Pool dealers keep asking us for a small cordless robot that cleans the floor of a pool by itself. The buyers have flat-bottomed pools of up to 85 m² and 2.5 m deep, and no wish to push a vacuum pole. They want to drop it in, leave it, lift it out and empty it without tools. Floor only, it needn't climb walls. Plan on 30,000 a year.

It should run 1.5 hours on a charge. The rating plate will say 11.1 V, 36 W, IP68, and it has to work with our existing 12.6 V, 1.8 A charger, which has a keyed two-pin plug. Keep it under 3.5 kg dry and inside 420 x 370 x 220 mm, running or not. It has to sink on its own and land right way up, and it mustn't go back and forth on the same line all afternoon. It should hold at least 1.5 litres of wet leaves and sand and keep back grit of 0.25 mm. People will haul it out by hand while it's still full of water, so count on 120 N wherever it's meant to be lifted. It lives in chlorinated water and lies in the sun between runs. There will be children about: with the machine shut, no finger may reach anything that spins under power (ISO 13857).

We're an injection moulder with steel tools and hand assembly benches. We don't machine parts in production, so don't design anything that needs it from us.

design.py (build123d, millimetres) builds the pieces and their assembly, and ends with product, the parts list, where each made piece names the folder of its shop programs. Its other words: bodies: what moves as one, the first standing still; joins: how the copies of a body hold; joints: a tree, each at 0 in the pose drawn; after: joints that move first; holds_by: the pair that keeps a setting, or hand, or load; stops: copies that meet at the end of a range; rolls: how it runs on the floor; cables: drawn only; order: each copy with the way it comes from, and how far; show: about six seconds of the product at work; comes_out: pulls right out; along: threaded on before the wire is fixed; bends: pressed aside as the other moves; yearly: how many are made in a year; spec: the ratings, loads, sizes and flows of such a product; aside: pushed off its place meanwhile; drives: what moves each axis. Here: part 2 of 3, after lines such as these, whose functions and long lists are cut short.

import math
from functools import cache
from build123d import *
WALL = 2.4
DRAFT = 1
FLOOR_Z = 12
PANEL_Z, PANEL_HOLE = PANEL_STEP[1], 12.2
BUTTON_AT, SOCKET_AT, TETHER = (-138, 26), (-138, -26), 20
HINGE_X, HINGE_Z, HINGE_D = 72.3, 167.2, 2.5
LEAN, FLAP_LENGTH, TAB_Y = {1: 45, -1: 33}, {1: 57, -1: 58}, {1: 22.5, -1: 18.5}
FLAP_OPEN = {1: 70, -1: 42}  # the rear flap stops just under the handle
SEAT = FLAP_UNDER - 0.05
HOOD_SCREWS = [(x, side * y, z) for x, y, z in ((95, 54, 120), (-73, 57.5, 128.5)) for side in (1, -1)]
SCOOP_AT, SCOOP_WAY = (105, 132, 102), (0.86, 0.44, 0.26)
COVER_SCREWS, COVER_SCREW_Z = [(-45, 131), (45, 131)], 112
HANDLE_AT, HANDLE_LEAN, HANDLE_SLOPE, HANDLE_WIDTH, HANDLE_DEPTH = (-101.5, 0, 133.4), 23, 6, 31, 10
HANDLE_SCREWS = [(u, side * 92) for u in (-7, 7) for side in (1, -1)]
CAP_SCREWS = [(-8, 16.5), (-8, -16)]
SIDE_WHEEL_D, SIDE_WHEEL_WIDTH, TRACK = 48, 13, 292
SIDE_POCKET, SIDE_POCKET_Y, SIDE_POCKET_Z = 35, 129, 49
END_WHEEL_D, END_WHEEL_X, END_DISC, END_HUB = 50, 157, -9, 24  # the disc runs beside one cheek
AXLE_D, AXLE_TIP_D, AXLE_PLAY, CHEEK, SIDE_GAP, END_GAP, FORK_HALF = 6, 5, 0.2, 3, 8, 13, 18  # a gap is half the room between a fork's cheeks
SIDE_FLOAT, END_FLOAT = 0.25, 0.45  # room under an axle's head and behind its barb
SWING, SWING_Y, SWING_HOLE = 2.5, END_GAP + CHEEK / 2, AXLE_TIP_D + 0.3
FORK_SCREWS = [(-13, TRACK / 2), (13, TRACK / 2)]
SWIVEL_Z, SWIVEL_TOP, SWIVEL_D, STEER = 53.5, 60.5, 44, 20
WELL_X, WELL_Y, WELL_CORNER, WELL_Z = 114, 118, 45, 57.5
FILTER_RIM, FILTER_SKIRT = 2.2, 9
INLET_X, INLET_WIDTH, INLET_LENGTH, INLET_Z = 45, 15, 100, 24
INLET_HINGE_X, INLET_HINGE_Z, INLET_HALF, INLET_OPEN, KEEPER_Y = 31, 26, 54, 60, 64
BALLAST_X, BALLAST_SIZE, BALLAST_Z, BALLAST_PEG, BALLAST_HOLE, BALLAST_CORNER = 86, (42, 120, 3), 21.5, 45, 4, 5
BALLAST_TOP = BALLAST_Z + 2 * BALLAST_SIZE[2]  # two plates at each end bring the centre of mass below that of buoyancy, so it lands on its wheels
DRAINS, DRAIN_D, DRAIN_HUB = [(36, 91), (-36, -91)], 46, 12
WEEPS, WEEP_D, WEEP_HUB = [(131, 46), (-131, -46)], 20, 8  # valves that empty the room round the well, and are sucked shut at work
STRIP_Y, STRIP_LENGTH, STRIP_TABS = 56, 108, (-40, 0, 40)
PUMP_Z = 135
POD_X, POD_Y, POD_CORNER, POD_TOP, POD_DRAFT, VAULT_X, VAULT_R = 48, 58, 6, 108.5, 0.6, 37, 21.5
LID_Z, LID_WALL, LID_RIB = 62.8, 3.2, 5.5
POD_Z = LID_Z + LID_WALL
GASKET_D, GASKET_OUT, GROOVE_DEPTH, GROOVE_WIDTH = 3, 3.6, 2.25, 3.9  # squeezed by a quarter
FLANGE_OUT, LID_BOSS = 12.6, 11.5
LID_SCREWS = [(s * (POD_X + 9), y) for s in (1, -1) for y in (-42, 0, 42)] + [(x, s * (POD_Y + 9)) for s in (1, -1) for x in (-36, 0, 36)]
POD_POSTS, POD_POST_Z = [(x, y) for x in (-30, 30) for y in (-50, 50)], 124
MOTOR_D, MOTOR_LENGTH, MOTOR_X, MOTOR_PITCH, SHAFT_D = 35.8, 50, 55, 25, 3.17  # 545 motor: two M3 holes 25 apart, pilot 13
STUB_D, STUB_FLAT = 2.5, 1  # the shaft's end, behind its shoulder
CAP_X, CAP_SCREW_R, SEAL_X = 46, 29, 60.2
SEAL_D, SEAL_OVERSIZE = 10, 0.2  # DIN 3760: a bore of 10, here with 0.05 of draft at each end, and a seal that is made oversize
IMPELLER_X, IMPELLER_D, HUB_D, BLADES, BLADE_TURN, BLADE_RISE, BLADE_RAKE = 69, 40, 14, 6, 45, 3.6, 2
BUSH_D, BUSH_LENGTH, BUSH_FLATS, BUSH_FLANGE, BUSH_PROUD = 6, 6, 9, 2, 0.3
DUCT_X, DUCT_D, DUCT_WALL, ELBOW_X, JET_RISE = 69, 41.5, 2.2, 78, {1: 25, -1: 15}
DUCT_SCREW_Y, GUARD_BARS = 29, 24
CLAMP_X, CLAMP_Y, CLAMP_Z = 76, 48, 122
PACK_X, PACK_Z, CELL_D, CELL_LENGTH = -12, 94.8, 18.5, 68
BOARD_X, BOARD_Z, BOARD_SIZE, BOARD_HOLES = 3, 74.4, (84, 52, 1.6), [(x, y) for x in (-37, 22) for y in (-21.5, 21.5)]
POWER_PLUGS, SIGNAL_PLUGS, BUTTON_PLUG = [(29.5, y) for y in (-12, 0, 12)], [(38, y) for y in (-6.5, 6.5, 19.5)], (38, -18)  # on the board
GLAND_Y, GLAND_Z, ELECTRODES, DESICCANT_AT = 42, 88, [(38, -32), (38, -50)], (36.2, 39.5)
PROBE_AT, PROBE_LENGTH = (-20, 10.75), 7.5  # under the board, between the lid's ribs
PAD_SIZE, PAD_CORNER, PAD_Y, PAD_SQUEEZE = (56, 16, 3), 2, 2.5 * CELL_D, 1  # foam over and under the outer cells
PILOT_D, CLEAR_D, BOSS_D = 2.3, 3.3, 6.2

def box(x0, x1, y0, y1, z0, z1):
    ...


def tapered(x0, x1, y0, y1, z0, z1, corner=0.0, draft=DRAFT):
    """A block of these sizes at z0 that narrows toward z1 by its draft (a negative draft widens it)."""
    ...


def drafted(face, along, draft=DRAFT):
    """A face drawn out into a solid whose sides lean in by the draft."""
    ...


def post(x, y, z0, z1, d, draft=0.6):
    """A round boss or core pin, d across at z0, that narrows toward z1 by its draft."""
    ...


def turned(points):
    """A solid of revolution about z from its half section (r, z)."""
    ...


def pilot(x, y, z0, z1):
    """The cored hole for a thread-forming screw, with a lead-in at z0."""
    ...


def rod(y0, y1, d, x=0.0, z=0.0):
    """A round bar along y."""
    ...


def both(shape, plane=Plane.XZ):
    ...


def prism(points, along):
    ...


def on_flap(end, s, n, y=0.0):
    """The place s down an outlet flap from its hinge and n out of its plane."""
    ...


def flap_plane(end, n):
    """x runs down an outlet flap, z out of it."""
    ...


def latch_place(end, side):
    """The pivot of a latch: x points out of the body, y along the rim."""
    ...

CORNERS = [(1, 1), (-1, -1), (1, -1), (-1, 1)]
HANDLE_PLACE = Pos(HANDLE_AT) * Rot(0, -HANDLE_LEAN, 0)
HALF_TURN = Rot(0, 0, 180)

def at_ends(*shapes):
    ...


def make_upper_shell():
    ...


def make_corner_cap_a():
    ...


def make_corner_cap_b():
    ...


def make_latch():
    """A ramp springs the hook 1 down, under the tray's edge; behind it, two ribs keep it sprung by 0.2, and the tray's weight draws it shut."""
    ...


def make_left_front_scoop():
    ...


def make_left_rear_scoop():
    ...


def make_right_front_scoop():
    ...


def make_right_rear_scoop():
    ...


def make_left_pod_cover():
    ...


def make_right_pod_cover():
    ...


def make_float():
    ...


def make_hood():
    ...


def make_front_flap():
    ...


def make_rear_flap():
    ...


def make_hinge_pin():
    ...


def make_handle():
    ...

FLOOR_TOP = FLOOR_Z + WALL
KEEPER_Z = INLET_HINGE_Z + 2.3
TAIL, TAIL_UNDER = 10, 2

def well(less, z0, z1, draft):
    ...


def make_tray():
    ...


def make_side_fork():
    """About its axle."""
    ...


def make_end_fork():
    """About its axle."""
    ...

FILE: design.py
def make_side_wheel():
    """A dished wheel, smooth toward +z, the outside."""
    r, half, bore, hub = SIDE_WHEEL_D / 2, SIDE_WHEEL_WIDTH / 2, AXLE_D / 2 + 0.15, SIDE_GAP - 0.55
    with BuildPart() as part:
        with BuildSketch(Plane.XZ) as section:
            Polygon((bore, hub), (5.4, hub), (5.5, half), (r - 0.25, half), (r, -2), (r - 0.15, -half), (r - 2.6, -half), (r - 2.9, half - 2.6), (5.6, half - 2.6), (5.4, -hub), (bore + 0.15, -hub), align=None)
            fillet([v for v in section.vertices() if v.X > r - 1 and v.Y > half - 0.1], 4)
            fillet([v for v in section.vertices() if v.X > r - 1 and v.Y < 0.1 - half], 1.4)
            fillet([v for v in section.vertices() if r - 3.2 < v.X < r - 2.7 and 0 < v.Y < half - 1], 1.5)
        revolve(axis=Axis.Z)
        add([Rot(0, 0, 60 * k) * tapered(5, r - 2, -0.75, 0.75, half - 2, 1 - half, draft=0.8) for k in range(6)])
    return part.part


def make_end_wheel():
    """A narrow disc at one end of a wide, hollow hub."""
    r, bore, hub, drum, near, far = END_WHEEL_D / 2, AXLE_D / 2 + 0.15, END_GAP - 0.55, END_HUB / 2, END_DISC - 1.9, END_DISC + 1.9
    with BuildPart() as part:
        with BuildSketch(Plane.XZ):
            with BuildLine():
                side = Polyline((r - 1.9, far), (drum, far), (drum - 0.2, hub - 1), (drum - 2, hub - 1), (drum - 2.2, END_DISC + 0.8), (5.6, END_DISC + 0.8), (5.35, hub), (bore + 0.2, hub), (bore, END_DISC),
                                (bore + 0.05, -hub), (5.4, -hub), (5.5, near), (r - 1.9, near))
                ThreePointArc(side @ 0, (r, END_DISC), side @ 1)
            make_face()
        revolve(axis=Axis.Z)
    return part.part


SIDE_SEAT, END_SEAT = SIDE_GAP + CHEEK + SIDE_FLOAT, END_GAP + CHEEK + END_FLOAT
AXLE_BORE = 24.5
SLIT_LENGTH, SLIT_ROOT, SLIT_MOUTH, BARB_WIDTH = 9, 1.2, 2, 3.5  # the slit widens toward the tip, so that the barbs pass before the legs meet


def axle(gap, seat):
    """From under its head toward -z; the split end snaps through the far cheek."""
    r, tip, step, grip = AXLE_D / 2, AXLE_TIP_D / 2, seat + gap - 0.5, 2 * seat
    floor = AXLE_BORE - grip - 2.6
    with BuildPart() as part:
        add(turned([(0, 3), (5, 2.8), (5.6, 2.2), (5.7, 0), (r, 0), (r, -step), (tip, -step), (tip, -grip), (r, -grip), (r, -grip - 0.5), (tip - 0.3, -grip - 2.6), (0, -grip - 2.6)]))
        add(post(0, 0, -grip - 2.6, floor, 3, 0.7), mode=Mode.SUBTRACT)
        if floor < -5:
            add(post(0, 0, 3.5, floor + 2, 2.8), mode=Mode.SUBTRACT)
        slit = [(-SLIT_ROOT / 2, SLIT_LENGTH), (SLIT_ROOT / 2, SLIT_LENGTH), (SLIT_MOUTH / 2, -3), (-SLIT_MOUTH / 2, -3)]
        add(prism([(-5, y, z - grip) for y, z in slit], (10, 0, 0)), mode=Mode.SUBTRACT)
        add([box(side * BARB_WIDTH / 2, side * 5, -5, 5, -grip - 3, -grip + 0.01) for side in (1, -1)], mode=Mode.SUBTRACT)
    return part.part


def make_side_axle():
    return axle(SIDE_GAP, SIDE_SEAT)


def make_end_axle():
    return axle(END_GAP, END_SEAT)


def make_inlet_flap():
    """About its hinge; it lies toward +x."""
    reach, under = INLET_X + INLET_WIDTH / 2 + 3.5 - INLET_HINGE_X, INLET_Z - INLET_HINGE_Z
    with BuildPart() as part:
        add(tapered(0, reach, -INLET_HALF, INLET_HALF, under, 1.8, corner=1))
        add([tapered(x, x + reach / 2 - 2.6, y + 0.7, y + 34.3, 2, under + 1.5, draft=3) for x in (2.6, reach / 2 + 1.2) for y in (-52.5, -17.5, 17.5)], mode=Mode.SUBTRACT)
        add(rod(-INLET_HALF - 4, INLET_HALF + 4, 3.9))
        add(tapered(-TAIL, 0.5, -4, 4, -TAIL_UNDER, 0.4))
    return part.part


def make_flap_keeper():
    """Lies on a cradle and its boss; the two lugs keep it from turning."""
    inner = INLET_HALF + 0.6 - KEEPER_Y
    with BuildPart() as part:
        add(tapered(-6.2, 6.2, inner, 4.5, 0, 2, corner=1))
        add([tapered(side * 4.3, side * 6, inner + 0.6, inner + 5, 0.5, -2.5) for side in (1, -1)])
        add(post(0, 0, -1, 3, CLEAR_D, 0), mode=Mode.SUBTRACT)
    return part.part


def make_ballast():
    with BuildPart() as part:
        with BuildSketch():
            RectangleRounded(*BALLAST_SIZE[:2], BALLAST_CORNER)
            with Locations((0, -BALLAST_PEG), (0, 0), (0, BALLAST_PEG)):
                Circle(BALLAST_HOLE / 2, mode=Mode.SUBTRACT)
        extrude(amount=BALLAST_SIZE[2])
    return part.part


def umbrella(d, thick):
    """A valve under the floor (z = 0), with a bulb on its stem above it."""
    with BuildPart() as part:
        add(turned([(0, -thick), (5, -thick), (d / 2, -0.8), (d / 2, 0), (1.95, 0), (1.95, WALL), (2.75, WALL), (2.75, WALL + 0.8), (1.2, WALL + 3), (1, WALL + 7), (0, WALL + 7)]))
    return part.part


def make_drain_valve():
    return umbrella(DRAIN_D, 1.8)


def make_weep_valve():
    return umbrella(WEEP_D, 1)


def make_rubber_strip():
    """A blade that sweeps the floor, with three barbed tabs; z = 0 is the tray's underside."""
    half = STRIP_LENGTH / 2
    with BuildPart() as part:
        with BuildSketch(Plane.XZ):
            Polygon((-2.6, 0), (-2.6, -1.6), (-1, -2.2), (-0.5, 1 - FLOOR_Z), (0.5, 1 - FLOOR_Z), (1, -2.2), (2.6, -1.6), (2.6, 0), align=None)
        extrude(amount=half, both=True)
        with BuildSketch([Plane.XZ.offset(t) for t in STRIP_TABS]):
            Polygon((-1.1, 0), (1.1, 0), (1.1, WALL), (1.8, WALL), (1.8, WALL + 0.6), (0.6, WALL + 3.5), (-0.6, WALL + 3.5), (-1.8, WALL + 0.6), (-1.8, WALL), (-1.1, WALL), align=None)
        extrude(amount=5, both=True)
    return part.part


MESH, MESH_IN = 0.3, 4.5  # polyester with 0.2 openings, drawn as a plain sheet
SCREEN_HOLE = 7


def make_drain_screen():
    """Keeps the dirt in the tray while the water runs out."""
    with BuildPart() as part:
        with BuildSketch():
            Circle(DRAIN_D / 2)
            Circle(SCREEN_HOLE / 2, mode=Mode.SUBTRACT)
        extrude(amount=MESH)
    return part.part


def make_filter_mesh():
    with BuildPart() as part:
        with BuildSketch():
            RectangleRounded(2 * (WELL_X - MESH_IN), 2 * (WELL_Y - MESH_IN), WELL_CORNER - MESH_IN)
        extrude(amount=MESH)
    return part.part


def make_filter_frame():
    """z = 0 lies on the wall of the debris well. Deep ribs round the pod carry the suction to the rim; those under it are low."""
    long, wide, under_pod = WELL_X - 5, WELL_Y - 6, LID_Z - 0.5 - WELL_Z
    with BuildPart() as part:
        add(well(-2, 0, FILTER_RIM, 2).cut(well(9, -1, 3, -2)))
        add(well(1.7, 0.5, -FILTER_SKIRT, 1).cut(well(3.7, 1, -FILTER_SKIRT - 1, -1)))
        for side in (1, -1):
            add([tapered(side * x - 1.2, side * x + 1.2, -wide, wide, MESH, high) for x, high in ((72, 14), (24, under_pod))])
            add([tapered(-long, long, side * y - 1.2, side * y + 1.2, MESH, high) for y, high in ((80, 13.5), (26, FILTER_RIM + 0.2))])
            add(tapered(side * (WELL_X - 6), side * (WELL_X - 4), -16, 16, 1, 16, draft=0.8))  # finger grip
        add(make_filter_mesh(), mode=Mode.SUBTRACT)
    return part.part


# ---------------------------------------------------------------- sealed pod and pumps
CAP_HOLES = [(CAP_SCREW_R * math.cos(math.radians(a)), CAP_SCREW_R * math.sin(math.radians(a))) for a in (45, 135, 225, 315)]
SPIGOT_D, CAP_FACE = 40.3, MOTOR_X - CAP_X
CAP_WALL = 2.5
GUARD_X = CAP_X + WALL


def on_pump(end, x):
    """A place on a pump's axis; z points out along it, x down."""
    return Rot(0, 0, 90 - 90 * end) * Pos(x, 0, PUMP_Z) * Rot(0, 90, 0)


def pod_plan(out, z0, z1, draft=DRAFT):
    return tapered(-POD_X - out, POD_X + out, -POD_Y - out, POD_Y + out, z0, z1, corner=POD_CORNER + out, draft=draft)


def vault(r, half, foot):
    """The tunnel in which the motors lie."""
    with BuildPart() as part:
        with BuildSketch(Plane.YZ):
            with BuildLine():
                top = CenterArc((0, PUMP_Z), r, 1, 178)
                Polyline(top @ 1, (-r - (PUMP_Z - foot) / 57, foot), (r + (PUMP_Z - foot) / 57, foot), top @ 0)
            make_face()
        extrude(amount=half, both=True)
    return part.part


def gland_place(side):
    """On the outside of the pod's end wall; z points out of it."""
    return Pos(POD_X + WALL + 0.3, side * GLAND_Y, POD_Z) * Rot(0, -POD_DRAFT, 0) * Pos(0, 0, GLAND_Z - POD_Z) * Rot(0, 90, 0)


def gland_hole(side, x):
    return Solid.make_cylinder(PANEL_HOLE / 2, x - POD_X + 1, Plane((POD_X - 1, side * GLAND_Y, GLAND_Z), z_dir=(1, 0, 0)))


def gusset(x, y):
    """The rib from the boss of a lid screw to the pod's wall."""
    if abs(x) > POD_X:
        return tapered(math.copysign(POD_X + 1.5, x), x, y - 0.9, y + 0.9, POD_Z, POD_Z + LID_BOSS - 0.5)
    return tapered(x - 0.9, x + 0.9, math.copysign(POD_Y + 1.5, y), y, POD_Z, POD_Z + LID_BOSS - 0.5)


def make_pod_body():
    ceiling, flange = POD_TOP - WALL, POD_Z + 4.2
    with BuildPart() as part:
        add(pod_plan(WALL + 0.3, POD_Z, POD_TOP, POD_DRAFT))
        add(at_ends(prism([(VAULT_X, -70, POD_TOP), (VAULT_X + 20, -70, POD_TOP - 0.25), (VAULT_X + 20, -70, POD_TOP + 1)], (0, 140, 0))), mode=Mode.SUBTRACT)  # draft under the collars
        add(vault(VAULT_R + WALL, VAULT_X - 1, POD_TOP - 1))
        add([pod_plan(GASKET_OUT + 3.5, POD_Z, flange), pod_plan(FLANGE_OUT, POD_Z, POD_Z + 2.8)])
        add([shape for x, y in LID_SCREWS for shape in (post(x, y, POD_Z, POD_Z + LID_BOSS, BOSS_D + 0.2), gusset(x, y))])
        add([post(x, y, POD_POST_Z, POD_TOP - 1, BOSS_D, -0.6) for x, y in POD_POSTS])
        plate = Face(Wire.make_polygon([(VAULT_X, y, z) for y, z in ((-25.6, POD_TOP - 1), (25.6, POD_TOP - 1), (25, PUMP_Z + 25), (-25, PUMP_Z + 25))]))
        plate = Solid.extrude(plate.fillet_2d(4.5, plate.vertices().group_by(Axis.Z)[-1]), (-4, 0, 0)) & prism([(VAULT_X - 2.8, -30, POD_TOP - 2), (40, -30, POD_TOP - 2), (40, -30, 165), (VAULT_X - 2.1, -30, 165)], (0, 60, 0))
        collar = [post(0, 0, CAP_X - VAULT_X, -0.5, 47.6, -0.6), *(post(u, v, CAP_X - VAULT_X, -0.5, BOSS_D, -0.6) for u, v in CAP_HOLES)]
        add(at_ends(plate, *(on_pump(1, VAULT_X) * c for c in collar)))
        add(pod_plan(0.3, POD_Z - 1, ceiling, POD_DRAFT), mode=Mode.SUBTRACT)
        add(vault(VAULT_R, 50, ceiling - 1) & tapered(2 - VAULT_X, VAULT_X - 2, -30, 30, ceiling - 2, 165, draft=0.6), mode=Mode.SUBTRACT)
        for side in (1, -1):  # ribs that hold the battery in its place
            rear, front, wide = PACK_X - CELL_LENGTH / 2 - 0.25, PACK_X + CELL_LENGTH / 2 + 0.25, 3 * CELL_D + 0.25
            ribs = [(rear - 3, rear, side * 27, side * 28.4), (front, front + 1.4, side * 30, side * 52), *((x, x + 1.4, side * wide, side * (wide + 3.5)) for x in (PACK_X - 20, PACK_X + 20))]
            add([tapered(*rib, PACK_Z - 4, ceiling + 1, draft=-0.6) for rib in ribs])
        add(pod_plan(GASKET_OUT + GROOVE_WIDTH / 2 + 0.05, POD_Z - 0.5, POD_Z + GROOVE_DEPTH, 2).cut(pod_plan(GASKET_OUT - GROOVE_WIDTH / 2 - 0.05, POD_Z - 0.6, POD_Z + 3, -2)), mode=Mode.SUBTRACT)
        add([gland_hole(side, POD_X + 5) for side in (1, -1)], mode=Mode.SUBTRACT)
        bore = turned([(0, -16), (SPIGOT_D / 2 + 0.1, -16), (SPIGOT_D / 2 + 0.25, -2.9), (21.7, -2.9), (21.75, -0.5), (22.4, 0.1), (0, 0.1)])
        add(at_ends(*(on_pump(1, CAP_X) * c for c in [bore, *(pilot(u, v, 0, -8.95) for u, v in CAP_HOLES)])), mode=Mode.SUBTRACT)
        add([*(pilot(x, y, POD_Z, POD_Z + LID_BOSS + 0.5) for x, y in LID_SCREWS), *(pilot(x, y, POD_POST_Z, POD_TOP + 0.5) for x, y in POD_POSTS)], mode=Mode.SUBTRACT)
    return part.part


CRADLE_Z = PACK_Z - CELL_D / 2 - PAD_SIZE[2] + PAD_SQUEEZE


def make_pod_lid():
    """Its outside faces down and is flat, so that no air stays under it; a grid of ribs inside bears the water's pressure."""
    low, top = POD_Z - 0.5, POD_Z + LID_RIB
    (back, _), (front, wide) = BOARD_HOLES[0], BOARD_HOLES[-1]
    with BuildPart() as part:
        add(pod_plan(FLANGE_OUT, POD_Z, LID_Z))
        add(pod_plan(0, low, top + 0.5, 2).cut(pod_plan(-2.1, low - 1, top + 1, -1)))  # rim that locates it and keeps its edge straight
        add([tapered(1 - POD_X, POD_X - 1, y - 1.1, y + 1.1, low, top) for y in (-wide, 0, wide)])
        add([tapered(BOARD_X + x - 1.1, BOARD_X + x + 1.1, 1 - POD_Y, POD_Y - 1, low, top) for x in (back, (back + front) / 2, front)])
        add([post(BOARD_X + x, y, BOARD_Z, low, 5, -1) for x, y in BOARD_HOLES])
        cradle = [side * (PAD_Y + y) for side in (1, -1) for y in (-6, 0, 6)]  # ribs under the battery's pads, close to the lid's edge
        add([tapered(PACK_X - PAD_SIZE[0] / 2, PACK_X + PAD_SIZE[0] / 2, y - 0.7, y + 0.7, CRADLE_Z, low, draft=-0.6) for y in cradle])
        add([post(x, y, POD_Z + 3, low, 6.5, -1) for x, y in ELECTRODES])
        add([post(x, y, POD_Z + 1, LID_Z - 1, CLEAR_D, 0) for x, y in LID_SCREWS], mode=Mode.SUBTRACT)
        add([post(BOARD_X + x, y, BOARD_Z + 0.1, LID_Z + 2, 1.8) for x, y in BOARD_HOLES], mode=Mode.SUBTRACT)
        add([Pos(x, y, LID_Z) * turned([(0, -1), (2.6, -1), (1.33, 0.7), (1.28, 7), (0, 7)]) for x, y in ELECTRODES], mode=Mode.SUBTRACT)  # the electrodes are potted in epoxy
    return part.part


def make_pod_gasket():
    with BuildPart() as part:
        with BuildSketch(mode=Mode.PRIVATE) as plan:
            RectangleRounded(2 * (POD_X + GASKET_OUT), 2 * (POD_Y + GASKET_OUT), POD_CORNER + GASKET_OUT)
        path = plan.sketch.face().outer_wire()
        with BuildSketch(Plane(path @ 0, z_dir=path % 0)):
            Circle(GASKET_D / 2)
        sweep(path=path)
    return part.part


def lugs(z0, z1):
    """Four ears for the screws that hold a pump to the pod."""
    return [Rot(0, 0, a) * tapered(23.6, CAP_SCREW_R + 3.6, -3.6, 3.6, z0, z1, corner=3).fuse(tapered(23.4, 27.5, -3.3, 3.3, z0, z1)) for a in (45, 135, 225, 315)]


def make_motor_cap():
    """Carries the motor and its two lip seals; z = 0 bears on the pod."""
    top, seal, bore = CAP_FACE + CAP_WALL, SEAL_X - CAP_X, SEAL_D / 2
    with BuildPart() as part:
        add(turned([(18.3, -6), (19.6, -6), (SPIGOT_D / 2 - 0.08, -5.2), (SPIGOT_D / 2, 0), (24.8, 0), (24.7, WALL), (22.8, WALL), (22.6, WALL + 1.5), (20.4, WALL + 1.5), (20.2, top - 1.5), (18.7, top),
                    (8.7, top), (8.6, seal + 0.8), (7.4, seal + 2), (7.3, seal + 8.2), (bore + 0.3, seal + 8.2), (bore + 0.025, seal + 7.6), (bore, seal + 5.2), (bore, seal + 2.4), (bore - 0.025, seal),
                    (2.2, seal), (2.2, seal - 1.1), (6.53, seal - 1.1), (6.58, CAP_FACE), (18.05, CAP_FACE)]))
        add(lugs(0, WALL))
        add([post(u, v, -1, WALL + 1, CLEAR_D, 0) for u, v in CAP_HOLES], mode=Mode.SUBTRACT)
        add([Pos(0, side * MOTOR_PITCH / 2, top) * turned([(0, 1), (2.75, 1), (2.75, -0.8), (1.6, -0.8), (1.6, -3), (0, -3)]) for side in (1, -1)], mode=Mode.SUBTRACT)
    return part.part


GUARD_LENGTH, GUARD_RING = DUCT_X - GUARD_X, 2.5


def guard_core():
    """The room inside the intake guard's bars."""
    return post(0, 0, -1, GUARD_LENGTH - GUARD_RING, 46)


def make_intake_guard():
    """An open cage. Its ring is the start of the impeller's shroud; four longer bars centre the duct, which is screwed to the two bosses."""
    ring = GUARD_LENGTH - GUARD_RING
    with BuildPart() as part:
        add(post(0, 0, 0, 2.2, 50.4))
        add(lugs(0, 2.2))
        add([Rot(0, 0, 360 / GUARD_BARS * k) * tapered(21, 25.1, -0.85, 0.85, 0, GUARD_LENGTH + 2 * (k % 6 == 3), draft=0.55) for k in range(GUARD_BARS)])
        add([shape for side in (1, -1) for shape in (post(0, side * DUCT_SCREW_Y, 0, GUARD_LENGTH, BOSS_D + 0.4), tapered(-1, 1, side * 22, side * 27.5, 0, GUARD_LENGTH, draft=0.55))])
        add(post(0, 0, ring, GUARD_LENGTH, 45.5))
        add([guard_core(), post(0, 0, GUARD_LENGTH, GUARD_LENGTH + 3, DUCT_D + 2 * DUCT_WALL + 0.2, -4)], mode=Mode.SUBTRACT)
        add(turned([(0, ring - 1), (DUCT_D / 2 + 1.2, ring - 1), (DUCT_D / 2 + 0.15, ring + 0.8), (DUCT_D / 2 + 0.1, GUARD_LENGTH + 1), (0, GUARD_LENGTH + 1)]), mode=Mode.SUBTRACT)
        add([post(u, v, -1, WALL + 1, CLEAR_D, 0) for u, v in CAP_HOLES], mode=Mode.SUBTRACT)
        add([hole for side in (1, -1) for hole in (pilot(0, side * DUCT_SCREW_Y, GUARD_LENGTH, GUARD_LENGTH - 9), post(0, side * DUCT_SCREW_Y, -1, GUARD_LENGTH - 11, 3.2))], mode=Mode.SUBTRACT)
    return part.part


def blade(r0, r1, under, over):
    """A helical slab about a blade's middle face, which is raked back toward its tip."""
    sections = []
    for k in range(5):
        z0, z1 = (1.25 + BLADE_RISE * k / 4 - BLADE_RAKE * (2 * r - HUB_D) / (IMPELLER_D - HUB_D) for r in (r0, r1))
        sections.append(Rot(0, 0, BLADE_TURN * k / 4) * Wire.make_polygon([(r0, 0, z0 - under), (r1, 0, z1 - under), (r1, 0, z1 + over), (r0, 0, z0 + over)]))
    return Solid.make_loft(sections)


def bush_bore(z0, z1):
    """Fits the shaft's stub and its flat."""
    return post(0, 0, z0, z1, STUB_D + 0.05, 0).cut(box(STUB_FLAT + 0.03, 3, -3, 3, z0 - 1, z1 + 1))


def bush_blank():
    with BuildPart() as part:
        Cylinder(BUSH_D / 2, BUSH_LENGTH, align=(Align.CENTER, Align.CENTER, Align.MIN))
        with BuildSketch(Plane.XY.offset(BUSH_LENGTH / 2)) as flange:
            RegularPolygon(BUSH_FLATS / 2, 6, major_radius=False)
            fillet(flange.vertices(), 0.8)
        extrude(amount=BUSH_FLANGE / 2, both=True)
    return part.part


def make_impeller_bush():
    """The nut clamps it against the shaft's shoulder; its flange carries the torque into the plastic."""
    with BuildPart() as part:
        add(bush_blank())
        add(bush_bore(-1, BUSH_LENGTH + 1), mode=Mode.SUBTRACT)
    return part.part


def make_impeller():
    """Its blades are a right-hand screw: it pumps toward +z when it turns clockwise as seen from +z."""
    with BuildPart() as part:
        add(post(0, 0, BUSH_PROUD, BUSH_LENGTH - BUSH_PROUD, HUB_D, 0))
        add([Rot(0, 0, 360 / BLADES * k) * blade(HUB_D / 2 - 0.5, IMPELLER_D / 2, 0.75, 0.75) for k in range(BLADES)])
        add(bush_blank(), mode=Mode.SUBTRACT)
    return part.part


def duct_tube(end, wall=0.0):
    """The bore or the outside of a duct: round about the impeller, then a ramp turns the jet up."""
    tube = on_pump(1, 0) * post(0, 0, DUCT_X - (not wall), 125, DUCT_D + 0.25 + 2 * wall, 0.55)
    ramp = Pos(ELBOW_X, 0, PUMP_Z - DUCT_D / 2) * Rot(0, -JET_RISE[end], 0) * prism([(-30, y, z - wall) for y, z in ((-40, 0.5), (0, 0), (40, 0.5), (40, -70), (-40, -70))], (120, 0, 0))
    return Rot(0, 0, 90 - 90 * end) * tube.cut(ramp)


MOUTH = SEAT - WALL - 0.3


def duct(end):
    """Ends in a plate close behind the hood's grille."""
    section = Face(Wire.make_polygon([on_flap(end, s, MOUTH + n) for s, n in ((6, 1), (6, -2), (FLAP_LENGTH[end], -2), (FLAP_LENGTH[end], 1))]))
    place = on_pump(end, DUCT_X)
    lug = Plane.XZ.location * tapered(-3.6, 3.6, -2, DUCT_WALL + 0.1, -18, -DUCT_SCREW_Y - 3.5, draft=0.6) & box(-5, 5, 0, 50, 0, 5)
    with BuildPart() as part:
        add(duct_tube(end, DUCT_WALL - 0.1))
        add(both(place * lug))
        add(both(drafted(section, (0, 25, 0), 0.7)))
        add(flap_plane(end, MOUTH).location * box(-60, 120, -50, 50, 0, 80), mode=Mode.SUBTRACT)
        add([duct_tube(end), *(place * post(0, side * DUCT_SCREW_Y, -1, 4, CLEAR_D, 0) for side in (1, -1))], mode=Mode.SUBTRACT)
    return part.part


def make_front_duct():
    return duct(1)


def make_rear_duct():
    return duct(-1)


def make_duct_clamp():
    """A saddle about the duct's axis (x), with an ear to each side."""
    r, ear = DUCT_D / 2 + DUCT_WALL + 0.05, CLAMP_Z - PUMP_Z
    with BuildPart() as part:
        with BuildSketch(Plane.YZ):
            Circle(r + 2.4)
            with Locations((0, ear - 1.2)):
                Rectangle(2 * CLAMP_Y + 8, 2.4)
            Circle(r, mode=Mode.SUBTRACT)
            split(bisect_by=Plane.XZ.offset(-ear), keep=Keep.TOP)
        extrude(amount=4, both=True)
        add(tapered(-3.4, 3.4, -CLAMP_Y - 3.9, CLAMP_Y + 3.9, ear, ear - 20, corner=2), mode=Mode.INTERSECT)
        ribs = [prism([(-2, side * 18, ear - 1), (-2, side * (CLAMP_Y - 4.5), ear - 1), (-2, side * (CLAMP_Y - 4.5), ear - 3), (-2, side * 15, -r + 3.6)], (4, 0, 0)) for side in (1, -1)]
        add([rib & tapered(-0.8, 0.8, -CLAMP_Y, CLAMP_Y, ear, ear - 10) for rib in ribs])
        add(Plane.YZ.location * Solid.make_cylinder(r, 10, Plane((0, 0, -5))), mode=Mode.SUBTRACT)
        add([post(0, side * CLAMP_Y, ear + 1, ear - 3, CLEAR_D, 0) for side in (1, -1)], mode=Mode.SUBTRACT)
    return part.part


def make_control_board():
    with BuildPart() as part:
        with BuildSketch():
            Rectangle(*BOARD_SIZE[:2])
            with Locations(*BOARD_HOLES):
                Circle(1.25, mode=Mode.SUBTRACT)
            with Locations(*((x, y + pole * 1.98) for x, y in POWER_PLUGS for pole in (1, -1))):
                Circle(0.85, mode=Mode.SUBTRACT)
        extrude(amount=BOARD_SIZE[2])
    return part.part


ELECTRODE = [(0, -1.2), (2.45, -1.2), (2.75, -0.9), (2.75, 0), (1.25, 0), (1.25, 9.7), (0.95, 10), (0, 10)]


def make_electrode():
    """z = 0 bears on the lid's outside."""
    with BuildPart() as part:
        add(turned(ELECTRODE))
    return part.part


def socket_mouth(grow):
    """The socket's hollow: a flat on one side keys the plug, so that it can't go in the wrong way round."""
    with BuildSketch() as mouth:
        Circle(4.5 + grow)
        split(bisect_by=Plane.XZ.offset(-2.5 - grow), keep=Keep.TOP)
        with Locations((-2, 0), (2, 0)):
            Circle(0.75 + grow / 3, mode=Mode.SUBTRACT)
    return mouth.sketch


def make_socket_cap():
    """Plugs the charging socket; its tether is pushed over a peg of the shell."""
    with BuildPart() as part:
        with BuildSketch(Plane.XY.offset(-1.5)):
            Circle(8)
            with Locations((0, -TETHER / 2)):
                Rectangle(3.5, TETHER)
            with Locations((0, -TETHER)):
                Circle(3.5)
                Circle(1.25, mode=Mode.SUBTRACT)
        extrude(amount=1.5)
        extrude(socket_mouth(0.3), amount=3.5)
    return part.part


def make_battery_pad():
    with BuildPart() as part:
        with BuildSketch():
            RectangleRounded(*PAD_SIZE[:2], PAD_CORNER)
        extrude(amount=PAD_SIZE[2])
    return part.part


# ---------------------------------------------------------------- bought parts
def make_motor_case():
    """z = 0 is its face; the can, its magnets, and the brush cap with two tags."""
    r = MOTOR_D / 2
    with BuildPart() as part:
        add(turned([(1.62, 4), (6.2, 4), (6.5, 3.7), (6.5, 0), (r - 1, 0), (r, -1), (r, -MOTOR_LENGTH), (5, -MOTOR_LENGTH), (5, -MOTOR_LENGTH - 3.5), (1.62, -MOTOR_LENGTH - 3.5),
                    (1.62, 3 - MOTOR_LENGTH), (r - 1.2, 3 - MOTOR_LENGTH), (r - 1.2, -38), (12, -38), (12, -8), (r - 1.2, -8), (r - 1.2, -4.5), (1.62, -4.5)]))
        add([box(10, 14, y - 0.3, y + 0.3, -MOTOR_LENGTH - 3.5, -MOTOR_LENGTH + 0.5) for y in (-7, 7)])
        add([post(0, side * MOTOR_PITCH / 2, 0, -4.5, 3, 0) for side in (1, -1)], mode=Mode.SUBTRACT)
    return part.part


SHOULDER = IMPELLER_X - MOTOR_X
STUB_THREAD = (SHOULDER + BUSH_LENGTH - 1, SHOULDER + BUSH_LENGTH + 4.2)

def make_motor_rotor():
    """Armature, commutator and a stainless shaft that steps down to a stub with a flat and an M2.5 end."""
    r, stub, tip = SHAFT_D / 2, STUB_D / 2, STUB_THREAD[1]
    with BuildPart() as part:
        add(turned([(0, tip), (stub - 0.3, tip), (stub, tip - 0.3), (stub, SHOULDER), (r, SHOULDER), (r, -4.6), (3, -4.6), (3, -7), (9, -7), (11.5, -10), (11.5, -36), (9, -39), (4, -39), (4, 3.1 - MOTOR_LENGTH),
                    (r, 3.1 - MOTOR_LENGTH), (r, -MOTOR_LENGTH - 3), (0, -MOTOR_LENGTH - 3)]))
        add(box(STUB_FLAT, 3, -3, 3, SHOULDER, tip + 1), mode=Mode.SUBTRACT)
    return part.part


def make_lip_seal():
    r = (SEAL_D + SEAL_OVERSIZE) / 2
    with BuildPart() as part:
        add(turned([(r, 0), (r, 4), (4, 4), (4, 1.2), (2.6, 1.2), (2.6, 3.4), (SHAFT_D / 2, 3), (2, 0)]))
    return part.part


def make_battery():
    """Six 18650 cells side by side in a sleeve, with the protection board at one end."""
    with BuildPart() as part:
        with BuildSketch(Plane.YZ):
            with GridLocations(CELL_D, 0, 6, 1):
                Circle(CELL_D / 2)
            Rectangle(5 * CELL_D, CELL_D - 6)
        extrude(amount=CELL_LENGTH / 2, both=True)
        add(box(CELL_LENGTH / 2, CELL_LENGTH / 2 + 4, -28, 28, -6, 6))
    return part.part


PANEL_FLANGE, PANEL_DEPTH, PANEL_CABLE = 2, 18, 4


def panel_unit():
    """A sealed panel part with an M12 x 1 neck and a potted cable; z = 0 bears on the shell's outside."""
    return turned([(0, -PANEL_FLANGE), (7.4, -PANEL_FLANGE), (8, 0.6 - PANEL_FLANGE), (8, 0), (6, 0), (6, 9), (5, 9), (5, PANEL_DEPTH - 3), (3, PANEL_DEPTH), (0, PANEL_DEPTH)])


def make_button():
    with BuildPart() as part:
        add(panel_unit())
        add(post(0, 0, -PANEL_FLANGE, 5, 8.1, 0), mode=Mode.SUBTRACT)
        add(Pos(0, 0, -PANEL_FLANGE) * washer(9.4, 11.6, 0.3), mode=Mode.SUBTRACT)  # the ring that lights
    return part.part


BUTTON_TRAVEL = 1.5


def make_button_plunger():
    with BuildPart() as part:
        add(turned([(0, -4), (3.3, -4), (4, -3.4), (4, 5 - BUTTON_TRAVEL), (0, 5 - BUTTON_TRAVEL)]))
    return part.part


def make_charging_socket():
    with BuildPart() as part:
        add(panel_unit())
        extrude(Pos(0, 0, -PANEL_FLANGE) * socket_mouth(0), amount=7, mode=Mode.SUBTRACT)
    return part.part


GLAND_LENGTH, GLAND_THREAD = 22, 8


def make_gland():
    """z = 0 bears on the pod's outside."""
    with BuildPart() as part:
        add(turned([(0, -GLAND_THREAD), (6, -GLAND_THREAD), (6, 5.5), (8.4, 5.5), (8.35, 16), (7.95, 17.1), (6, GLAND_LENGTH), (0, GLAND_LENGTH)]))
        add(nut(15, 10, 3.5))
        add(turned([(0, -GLAND_THREAD), (3.5, -GLAND_THREAD), (3.5, 16), (PANEL_CABLE / 2, 18), (PANEL_CABLE / 2, GLAND_LENGTH), (0, GLAND_LENGTH)]), mode=Mode.SUBTRACT)
    return part.part


def connector(long, wide, high):
    """A keyed plug in its header, with the catch toward -x."""
    with BuildPart() as part:
        add(box(-wide / 2, wide / 2, -long / 2, long / 2, 0, high * 0.6))
        add(box(0.7 - wide / 2, wide / 2 - 0.7, 0.6 - long / 2, long / 2 - 0.6, 1, high))
        add(box(-wide / 2 - 0.4, 0, -1.2, 1.2, high * 0.4, high * 0.9))
    return part.part


def make_water_probe():
    """A two-pin header; z = 0 bears on the board's underside, and its pins end just above the lid."""
    with BuildPart() as part:
        add(box(-2.5, 2.5, -1.25, 1.25, 0, 2.5))
        add([box(x - 0.32, x + 0.32, -0.32, 0.32, 2, PROBE_LENGTH) for x in (-1.27, 1.27)])
    return part.part


def make_desiccant():
    with BuildPart() as part:
        Box(18, 32, 7, align=(Align.CENTER, Align.CENTER, Align.MIN))
        chamfer(part.edges(), 1.8)
    return part.part


def screw(d, length, head, high, point):
    """A pan head with a cross recess; z = 0 is the face that bears."""
    with BuildPart() as part:
        add(turned([(0, high), (0.3 * head, high), (0.45 * head, 0.75 * high), (head / 2, 0.45 * high), (head / 2, 0), (d / 2, 0), (d / 2, point - length), (0.1 * d if point > 1 else 0.38 * d, -length), (0, -length)]))
        add([Rot(0, 0, a) * box(-0.26 * head, 0.26 * head, -0.3, 0.3, 0.5 * high, high) for a in (0, 90)], mode=Mode.SUBTRACT)
    return part.part


def nut(flats, d, high, collar=0.0):
    """A lock nut has a round collar that holds its nylon ring."""
    with BuildPart() as part:
        with BuildSketch():
            RegularPolygon(flats / 2, 6, major_radius=False)
        extrude(amount=high)
        Cylinder(flats / 2 - 0.1, high + collar, align=(Align.CENTER, Align.CENTER, Align.MIN))
        Cylinder(d / 2, 2 * (high + collar), mode=Mode.SUBTRACT)
    return part.part


def washer(bore, outside, thick):
    return turned([(bore / 2, 0), (outside / 2, 0), (outside / 2, thick), (bore / 2, thick)])


def o_ring(bore, cord):
    return Solid.make_torus((bore + cord) / 2, cord / 2)


# ---------------------------------------------------------------- assembly
UP = Rot(180, 0, 0)  # a screw that is driven from below
ENDS, TURNS = (1, -1), (Location(), HALF_TURN)
SIDE_AXLES = [turn * Pos(0, TRACK / 2, SIDE_WHEEL_D / 2) for turn in TURNS]
END_AXLES = [turn * Pos(END_WHEEL_X, 0, END_WHEEL_D / 2) for turn in TURNS]
OUTWARD = Rot(-90, 0, 0)
POD = HALF_TURN
KEEPERS = [Pos(end * INLET_HINGE_X, side * KEEPER_Y, KEEPER_Z) * Rot(0, 0, 90 - 90 * side) for end, side in CORNERS]
BOARD_TOP = BOARD_Z + BOARD_SIZE[2]
SWIVEL_TIP = SWIVEL_TOP + 0.7
POWER_PLUG, SIGNAL_PLUG, FOUR_POLE_PLUG = (7.9, 8, 15), (7.4, 5.7, 9.8), (12.4, 5.7, 9.8)  # JST VH and XH with two poles, XH with four


def on_board(x, y):
    return POD * Pos(BOARD_X + x, y, BOARD_TOP)


if __name__ == "__main__":
    tapping, long_tapping, small_tapping, motor_screw = screw(2.9, 9.5, 5.5, 2.4, 2.3), screw(2.9, 13, 5.5, 2.4, 2.3), screw(2.2, 6.5, 4.2, 1.8, 1.8), screw(3, 6, 6.9, 1.7, 0.4)
    latch, foam, hinge_pin, side_fork, end_fork, side_wheel, end_wheel = make_latch(), make_float(), make_hinge_pin(), make_side_fork(), make_end_fork(), make_side_wheel(), make_end_wheel()
    inlet_flap, keeper, ballast, valve, screen, strip = make_inlet_flap(), make_flap_keeper(), make_ballast(), make_drain_valve(), make_drain_screen(), make_rubber_strip()
    motor_cap, guard, impeller, clamp, case, rotor, lip_seal = make_motor_cap(), make_intake_guard(), make_impeller(), make_duct_clamp(), make_motor_case(), make_motor_rotor(), make_lip_seal()
    electrode, pad, cap_b, panel_nut, shaft_nut = make_electrode(), make_battery_pad(), make_corner_cap_b(), nut(14, 12, 2.5), nut(5, 2.5, 2.3, 1.2)
    power_plug, signal_plug, bush, weep_valve, gland, gland_nut = connector(*POWER_PLUG), connector(*SIGNAL_PLUG), make_impeller_bush(), make_weep_valve(), make_gland(), nut(17, 12, 5)
    assembly = Compound(children=[
        Location() * make_tray(),  # Tray-1
        *[place * side_fork for place in SIDE_AXLES],  # Side fork
        *[turn * Pos(x, y, SIDE_POCKET_Z) * UP * tapping for turn in TURNS for x, y in FORK_SCREWS],  # Fork screw
        *[place * OUTWARD * side_wheel for place in SIDE_AXLES],  # Side wheel
        *[place * end_fork for place in END_AXLES],  # End fork
        *[place * OUTWARD * end_wheel for place in END_AXLES],  # End wheel
        *[place * OUTWARD * Pos(0, 0, SIDE_SEAT) * make_side_axle() for place in SIDE_AXLES],  # Side axle
        *[place * HALF_TURN * OUTWARD * Pos(0, 0, END_SEAT) * make_end_axle() for place in END_AXLES],  # End axle
        *[Pos(end * END_WHEEL_X, 0, SWIVEL_TOP) * washer(8.4, 12.8, SWIVEL_TIP - SWIVEL_TOP) for end in ENDS],  # Wave washer
        *[Pos(end * END_WHEEL_X, 0, SWIVEL_TIP) * washer(3.2, 15, 1) for end in ENDS],  # Swivel washer
        *[Pos(end * END_WHEEL_X, 0, SWIVEL_TIP + 1) * tapping for end in ENDS],  # Swivel screw
        *[turn * Pos(INLET_HINGE_X, 0, INLET_HINGE_Z) * inlet_flap for turn in TURNS],  # Inlet flap
        *[place * keeper for place in KEEPERS],  # Flap keeper
        *[place * Pos(0, 0, 2) * tapping for place in KEEPERS],  # Keeper screw
        *[Pos(end * BALLAST_X, 0, z) * ballast for z in (BALLAST_Z, BALLAST_Z + BALLAST_SIZE[2]) for end in ENDS],  # Ballast
        *[Pos(end * BALLAST_X, 0, BALLAST_TOP) * long_tapping for end in ENDS],  # Ballast screw
        *[Pos(x, y, FLOOR_Z) * valve for x, y in DRAINS],  # Drain valve
        *[Pos(x, y, FLOOR_TOP) * screen for x, y in DRAINS],  # Drain screen
        *[Pos(x, y, FLOOR_Z) * weep_valve for x, y in WEEPS],  # Weep valve
        *[Pos(0, side * STRIP_Y, FLOOR_Z) * strip for side in ENDS],  # Rubber strip
        Pos(0, 0, WELL_Z) * make_filter_frame(),  # Filter frame-1
        Pos(0, 0, WELL_Z) * make_filter_mesh(),  # Filter mesh-1
        Location() * make_upper_shell(),  # Upper shell-1
        *[latch_place(*corner) * latch for corner in CORNERS],  # Latch
        *[turn * make_corner_cap_a() for turn in TURNS],  # Corner cap A
        *[turn * cap_b for turn in TURNS],  # Corner cap B
        *[latch_place(end, side) * Pos(x, y * end * side, -3) * UP * tapping for end, side in CORNERS for x, y in CAP_SCREWS],  # Corner screw
        *[turn * foam for turn in TURNS],  # Float
        Location() * make_left_pod_cover(),  # Left pod cover-1
        Location() * make_right_pod_cover(),  # Right pod cover-1
        Location() * make_left_front_scoop(),  # Left front scoop-1
        Location() * make_left_rear_scoop(),  # Left rear scoop-1
        Location() * make_right_front_scoop(),  # Right front scoop-1
        Location() * make_right_rear_scoop(),  # Right rear scoop-1
        *[Pos(x, side * y, COVER_SCREW_Z - WALL) * UP * tapping for side in ENDS for x, y in COVER_SCREWS],  # Cover screw
        Location() * make_handle(),  # Handle-1
        *[HANDLE_PLACE * Pos(u, y, -WALL) * UP * tapping for u, y in HANDLE_SCREWS],  # Handle screw
        Location() * make_hood(),  # Hood-1
        *[Pos(x, y, z - WALL) * UP * tapping for x, y, z in HOOD_SCREWS],  # Hood screw
        flap_plane(1, 0).location * make_front_flap(),  # Front flap-1
        flap_plane(-1, 0).location * make_rear_flap(),  # Rear flap-1
        *[Pos(end * HINGE_X, 0, HINGE_Z) * OUTWARD * hinge_pin for end in ENDS],  # Hinge pin
        POD * make_pod_body(),  # Pod body-1
        *[Pos(x, y, POD_POST_Z + WALL) * tapping for x, y in POD_POSTS],  # Pod screw
        Pos(0, 0, POD_Z + GROOVE_DEPTH / 2) * make_pod_gasket(),  # Pod gasket-1
        POD * make_pod_lid(),  # Pod lid-1
        *[Pos(x, y, LID_Z) * UP * long_tapping for x, y in LID_SCREWS],  # Lid screw
        *[on_pump(end, CAP_X) * motor_cap for end in ENDS],  # Motor cap
        *[on_pump(end, CAP_X - 1.4) * o_ring(40, 2) for end in ENDS],  # Cap O-ring
        *[on_pump(end, SEAL_X + z) * lip_seal for end in ENDS for z in (0, 4)],  # Lip seal
        *[on_pump(end, MOTOR_X) * case for end in ENDS],  # Motor case
        *[on_pump(end, MOTOR_X) * rotor for end in ENDS],  # Motor rotor
        *[on_pump(end, MOTOR_X + CAP_WALL) * Pos(0, side * MOTOR_PITCH / 2) * motor_screw for end in ENDS for side in ENDS],  # Motor screw
        *[on_pump(end, MOTOR_X + CAP_WALL - 0.4) * Pos(0, side * MOTOR_PITCH / 2) * o_ring(3, 1) for end in ENDS for side in ENDS],  # Screw O-ring
        *[on_pump(end, IMPELLER_X) * impeller for end in ENDS],  # Impeller
        *[on_pump(end, IMPELLER_X) * bush for end in ENDS],  # Impeller bush
        *[on_pump(end, IMPELLER_X + BUSH_LENGTH) * shaft_nut for end in ENDS],  # Impeller nut
        *[on_pump(end, GUARD_X) * guard for end in ENDS],  # Intake guard
        *[on_pump(end, GUARD_X + 2.2) * Pos(u, v) * long_tapping for end in ENDS for u, v in CAP_HOLES],  # Pump screw
        Location() * make_front_duct(),  # Front duct-1
        Location() * make_rear_duct(),  # Rear duct-1
        *[on_pump(end, DUCT_X + DUCT_WALL) * Pos(0, side * DUCT_SCREW_Y) * tapping for end in ENDS for side in ENDS],  # Duct screw
        *[Pos(end * CLAMP_X, 0, PUMP_Z) * clamp for end in ENDS],  # Duct clamp
        *[Pos(end * CLAMP_X, side * CLAMP_Y, CLAMP_Z - 2.4) * UP * tapping for end, side in CORNERS],  # Clamp screw
        POD * Pos(PACK_X, 0, PACK_Z) * make_battery(),  # Battery-1
        *[POD * Pos(PACK_X, side * PAD_Y, z) * pad for z in (POD_TOP - WALL - PAD_SIZE[2], CRADLE_Z) for side in ENDS],  # Battery pad
        POD * Pos(BOARD_X, 0, BOARD_Z) * make_control_board(),  # Control board-1
        *[on_board(*at) * small_tapping for at in BOARD_HOLES],  # Board screw
        *[on_board(*at) * power_plug for at in POWER_PLUGS],  # Power connector
        *[on_board(*at) * signal_plug for at in SIGNAL_PLUGS],  # Signal connector
        on_board(*BUTTON_PLUG) * connector(*FOUR_POLE_PLUG),  # Button connector-1
        POD * Pos(BOARD_X + PROBE_AT[0], PROBE_AT[1], BOARD_Z) * UP * make_water_probe(),  # Water probe-1
        *[POD * Pos(x, y, LID_Z) * electrode for x, y in ELECTRODES],  # Electrode
        POD * Pos(*DESICCANT_AT, POD_Z) * make_desiccant(),  # Desiccant-1
        *[POD * gland_place(side) * gland for side in ENDS],  # Gland
        *[POD * gland_place(side) * Pos(0, 0, -WALL) * UP * gland_nut for side in ENDS],  # Gland nut
        Pos(*BUTTON_AT, PANEL_Z) * UP * make_button(),  # Button-1
        Pos(*BUTTON_AT, PANEL_Z) * UP * make_button_plunger(),  # Button plunger-1
        Pos(*SOCKET_AT, PANEL_Z) * UP * make_charging_socket(),  # Charging socket-1
        *[Pos(*at, PANEL_Z - WALL) * UP * panel_nut for at in (BUTTON_AT, SOCKET_AT)],  # Panel nut
        Pos(*SOCKET_AT, PANEL_Z + PANEL_FLANGE) * UP * make_socket_cap(),  # Socket cap-1
    ])


def copies(name, count, first=1):
    return [f"{name}-{k}" for k in range(first, first + count)]


def made(name, material, finish, **more):
    return {name: {"folder": name.lower().replace(" ", "_"), "material": material, "finish": finish, **more}}


def put(names, way, travel):
    return {"put": [names] if isinstance(names, str) else names, "from": list(way), "travel": travel}


def hinge(name, on, at, axis, **more):
    return {"name": name, "type": "hinge", "on": on, "moves": name, "at": list(at), "axis": list(axis), **more}


def lead(d, colour, *points):
    """A wire through these points of the pod's frame."""
    points = [Vector(-x, -y, z) for x, y, z in points]
    ways = [(b - a).normalized() for a, b in zip((points[0], *points[:-1]), (*points[1:], points[-1]))]
    return {"d": d, "finish": colour + " plastic", "through": [["upper", list(p), list(way)] for p, way in zip(points, ways)]}


def panel_cable(x, y):
    """From the button or the socket down, forward and through a gland into the pod."""
    gland, bend = POD * gland_place(-math.copysign(1, y)), 3.5 * PANEL_CABLE
    inward, tail = list(-Plane(gland).z_dir), PANEL_Z - PANEL_DEPTH
    through = [([x, y, tail], list(BELOW)), ([x + bend, y, tail - bend], [1, 0, 0]), *((list((gland * Pos(0, 0, z)).position), inward) for z in (GLAND_LENGTH + 3, -GLAND_THREAD))]
    return {"d": PANEL_CABLE, "finish": "black rubber", "through": [["upper", point, way] for point, way in through]}


def from_gland(side, across, up):
    """A core of such a cable, with slack for the lid."""
    x = POD_X + WALL - GLAND_THREAD
    return [(x - back, side * (GLAND_Y + out) + across, GLAND_Z + rise + up) for back, out, rise in ((0, 0, 0), (3, 0, 0), (10, 5, -2), (15, 0, -3), (13, -8, 0), (8, -14, 6))]


def to_plug(at, pole):
    """The last two points of a wire that drops into one pole of a plug."""
    high, pitch = (POWER_PLUG[2], 3.96) if at in POWER_PLUGS else (SIGNAL_PLUG[2], 2.5)
    return [(BOARD_X + at[0], at[1] + pole * pitch / 2, BOARD_TOP + high + rise) for rise in (3, 0)]


def motor_loop(side, z):
    """Slack under the motors, so that the lid comes far enough off for its plugs to be pulled."""
    return [(x, side * y, z) for x, y in ((-9, 4), (-20, 3.5), (-27, 10.5), (-20, 17.5), (8, 17.5))]


def pack_loop(side, pole):
    """The same for a lead from the battery's protection board."""
    start = [(PACK_X + CELL_LENGTH / 2 + 4 + x, side * (14 + y), PACK_Z + 3 + pole) for x, y in ((0, 0), (1.5, 0), (6, 6))]
    return start + [(x, side * y, 102.5 + pole) for x, y in ((31, 32), (31, 45), (37, 51), (43, 45), (43, 20))]


BLUE, GREY, BLACK, STEEL = "#1670f5 plastic", "#c6c7c9 plastic", "#1c1c1c plastic", "stainless steel"
ABOVE, BELOW = (0, 0, 1), (0, 0, -1)
END_NAMES, SIDE_NAMES = {1: "front", -1: "rear"}, {1: "left", -1: "right"}
LATCHES = [f"{SIDE_NAMES[side]} {END_NAMES[end]} latch" for end, side in CORNERS]
POLES = ((1, "red"), (-1, "black"))
CONNECTORS = [*copies("Power connector", 3), *copies("Signal connector", 3), "Button connector-1"]
HANDLE_WAY = (-math.sin(math.radians(HANDLE_LEAN)), 0, math.cos(math.radians(HANDLE_LEAN)))
MOTOR = "brushed DC motor 545, 12 V 36 W, 4500 rpm, stainless shaft with a shoulder"
BUTTON = "sealed latching push button switch M12 with LED ring, IP68, 24 V 1 A, with panel gasket and potted four-core cable"
TAPPING = {"bought": "TAPPING 2.9x9.5", "material": "stainless steel 316", "finish": STEEL}
PANEL_THREAD = [{"male": True, "d": 12, "pitch": 1, "from": [0, 0, 0], "to": [0, 0, 9]}]


def pump_steps(k, end):
    out, back = (end, 0, 0), (-end, 0, 0)
    return [{"group": f"pump {k}", "steps": [{"put": [f"Motor cap-{k}"]}, put(f"Lip seal-{2 * k - 1}", out, 15), put(f"Lip seal-{2 * k}", out, 15), put([f"Motor case-{k}", f"Motor rotor-{k}"], back, 50),
                                             put(copies("Screw O-ring", 2, 2 * k - 1), out, 15), put(copies("Motor screw", 2, 2 * k - 1), out, 20), put(f"Cap O-ring-{k}", back, 50),
                                             {"group": f"impeller {k}", "steps": [{"put": [f"Impeller bush-{k}"]}, put(f"Impeller-{k}", out, 10)]},
                                             put(f"@impeller {k}", out, 20), put(f"Impeller nut-{k}", out, 10)]},
            put(f"@pump {k}", out, 60), put(f"Intake guard-{k}", out, 40), put(copies("Pump screw", 4, 4 * k - 3), out, 40), put(f"{END_NAMES[end].title()} duct-1", out, 25),
            put(copies("Duct screw", 2, 2 * k - 1), out, 40)]


def side_pod_steps(k, side):
    name = SIDE_NAMES[side].title()
    scoops = [put(f"{name} {END_NAMES[end]} scoop-1", (end * SCOOP_WAY[0], side * SCOOP_WAY[1], SCOOP_WAY[2]), 50) for end in ENDS]
    return [put(f"Float-{k}", ABOVE, 70), {"group": f"{name} pod", "steps": [{"put": [f"{name} pod cover-1"]}, *scoops]}, put(f"@{name} pod", ABOVE, 70), put(copies("Cover screw", 2, 2 * k - 1), BELOW, 60)]


def run(end, mm):
    """One pump works: its flap and the inlet flaps open, the jet drives the robot the other way, and the end axles swing over."""
    name = END_NAMES[end]
    flaps = lambda part: {f"{name} flap": FLAP_OPEN[end] * part, "front inlet": INLET_OPEN * part, "rear inlet": INLET_OPEN * part}
    return [{"move": {f"{name} impeller": 540, **flaps(1), "front swing": end * SWING, "rear swing": -end * SWING}, "seconds": 0.5},
            {"move": {f"{name} impeller": 3600, "roll": mm}, "seconds": 2, "steady": True}, {"move": {f"{name} impeller": 3960, **flaps(0)}, "seconds": 0.5}]


product = {
    "name": "Cordless twin-jet pool floor cleaner",
    "yearly": 30000,
    "pieces": {
        **made("Upper shell", "ASA", BLUE), **made("Hood", "ASA", BLUE), **made("Handle", "ASA", BLUE), **made("Corner cap A", "ASA", BLUE), **made("Corner cap B", "ASA", BLUE),
        **made("Latch", "acetal (POM)", BLUE, flexible=True), **made("Left pod cover", "ASA", GREY), **made("Right pod cover", "ASA", GREY),
        **made("Left front scoop", "ASA", "#3f86e6 plastic"), **made("Right front scoop", "ASA", "#3f86e6 plastic"), **made("Left rear scoop", "ASA", BLUE), **made("Right rear scoop", "ASA", BLUE),
        **made("Float", "foam", "white foam"), **made("Front flap", "ASA", "#dcdcdc plastic"), **made("Rear flap", "ASA", "#dcdcdc plastic"), **made("Hinge pin", "stainless steel 316", STEEL),
        **made("Tray", "ASA", GREY), **made("Side fork", "acetal (POM)", BLACK), **made("End fork", "acetal (POM)", BLACK), **made("Side wheel", "PP", BLACK), **made("End wheel", "PP", BLACK),
        **made("Side axle", "acetal (POM)", BLACK), **made("End axle", "acetal (POM)", BLACK), **made("Inlet flap", "ASA", "white plastic"), **made("Flap keeper", "ASA", "white plastic"), **made("Ballast", "stainless steel 316", STEEL),
        **made("Drain valve", "silicone", "#3f86e6 rubber"), **made("Weep valve", "silicone", "#3f86e6 rubber"), **made("Rubber strip", "TPE", "black rubber"), **made("Filter frame", "PP", "white plastic"),
        **made("Filter mesh", "fabric", "white fabric"), **made("Drain screen", "fabric", "white fabric"),
        **made("Pod body", "PC-ABS", "#b9d4c8 plastic"), **made("Pod lid", "PC-ABS", "#b9d4c8 plastic"), **made("Motor cap", "PC-ABS", "#b9d4c8 plastic"), **made("Pod gasket", "silicone", "#d9541e rubber"),
        **made("Impeller", "PP-GF30", BLACK), **made("Intake guard", "ABS", "#e8e4d0 plastic"), **made("Front duct", "ABS", "#17509f plastic"), **made("Rear duct", "ABS", "#17509f plastic"),
        **made("Duct clamp", "PC", "clear"), **made("Control board", "FR4", "green plastic"), **made("Impeller bush", "sintered stainless steel", STEEL), **made("Electrode", "stainless steel 316", STEEL),
        **made("Socket cap", "silicone", "black rubber"), **made("Battery pad", "foam", "black foam"),
        **{name + " screw": TAPPING for name in ("Fork", "Swivel", "Keeper", "Corner", "Cover", "Handle", "Hood", "Pod", "Duct", "Clamp")},
        **{name + " screw": {**TAPPING, "bought": "TAPPING 2.9x13"} for name in ("Pump", "Ballast", "Lid")},
        "Board screw": {**TAPPING, "bought": "TAPPING 2.2x6.5"},
        "Motor screw": {**TAPPING, "bought": "flanged button head screw M3 x 6, A4, with locking patch", "grams": 0.6, "threads": [{"male": True, "d": 3, "pitch": 0.5, "from": [0, 0, 0], "to": [0, 0, -6]}]},
        "Impeller nut": {**TAPPING, "bought": "nylon-insert lock nut M2.5, A4", "grams": 0.3, "threads": [{"male": False, "d": 2.5, "pitch": 0.45, "from": [0, 0, 0], "to": [0, 0, 3.5]}]},
        "Wave washer": {"bought": "wave spring washer 8.4 x 12.8 x 0.3, spring hard, two waves, free height 1.15, 60 N/mm", "material": "stainless steel 316", "finish": STEEL, "grams": 0.1},
        "Swivel washer": {"bought": "wide washer 3.2 x 15 x 1, A4", "material": "stainless steel 316", "finish": STEEL, "grams": 1.3},
        "Cap O-ring": {"bought": "ORING 40x2", "material": "rubber EPDM", "finish": "black rubber"},
        "Screw O-ring": {"bought": "ORING 3x1", "material": "rubber EPDM", "finish": "black rubber"},
        "Lip seal": {"bought": "shaft lip seal 3.17 x 10 x 4 with garter spring, greased", "material": "rubber FKM", "finish": "#6b3b22 rubber", "grams": 0.5},
        "Motor case": {"bought": MOTOR, "material": "steel DC01", "finish": "zinc steel", "grams": 130,
                       "threads": [{"male": False, "d": 3, "pitch": 0.5, "from": [0, side * MOTOR_PITCH / 2, 0], "to": [0, side * MOTOR_PITCH / 2, -4.5]} for side in ENDS]},
        "Motor rotor": {"bought": MOTOR, "material": "stainless steel 316", "finish": "copper", "grams": 70,
                        "threads": [{"male": True, "d": 2.5, "pitch": 0.45, "from": [0, 0, STUB_THREAD[0]], "to": [0, 0, STUB_THREAD[1]]}]},
        "Battery": {"bought": "lithium-ion battery pack 3S2P 18650, 11.1 V 6000 mAh, with protection board and thermistor", "finish": "#2a9fd6 plastic", "grams": 300},
        "Button": {"bought": BUTTON, "material": "stainless steel 316", "finish": STEEL, "grams": 11, "threads": PANEL_THREAD},  # the gaskets under its flange and the socket's are not drawn
        "Button plunger": {"bought": BUTTON, "material": "stainless steel 316", "finish": STEEL, "grams": 2},
        "Charging socket": {"bought": "sealed keyed two-pin charging socket M12, IP68, 24 V 3 A, with panel gasket and potted cable", "material": "PA6", "finish": BLACK, "grams": 8, "threads": PANEL_THREAD},
        "Panel nut": {"bought": "panel nut M12 x 1", "material": "stainless steel 316", "finish": STEEL, "grams": 1.2, "threads": [{"male": False, "d": 12, "pitch": 1, "from": [0, 0, 0], "to": [0, 0, 2.5]}]},
        "Gland": {"bought": "GLAND M12", "material": "PA6", "finish": BLACK},  # IP68; the sealing washer under its hexagon is not drawn
        "Gland nut": {"bought": "lock nut for cable gland M12 x 1.5", "material": "PA6", "finish": BLACK, "grams": 0.8, "threads": [{"male": False, "d": 12, "pitch": 1.5, "from": [0, 0, 0], "to": [0, 0, 5]}]},
        "Power connector": {"bought": "JST VH two-pole header and plug, 10 A", "material": "PA6", "finish": "white plastic", "grams": 1.2},  # header and plug are drawn mated, as one
        "Signal connector": {"bought": "JST XH two-pole header and plug, 3 A", "material": "PA6", "finish": "white plastic", "grams": 0.5},
        "Button connector": {"bought": "JST XH four-pole header and plug, 3 A", "material": "PA6", "finish": "white plastic", "grams": 0.8},
        "Water probe": {"bought": "two-pole surface-mount pin header, pitch 2.54, gold-plated pins 5 mm long", "material": "PA6", "finish": BLACK, "grams": 0.2},
        "Desiccant": {"bought": "self-adhesive silica gel sachet 3 g", "finish": "white paper", "grams": 3},
    },
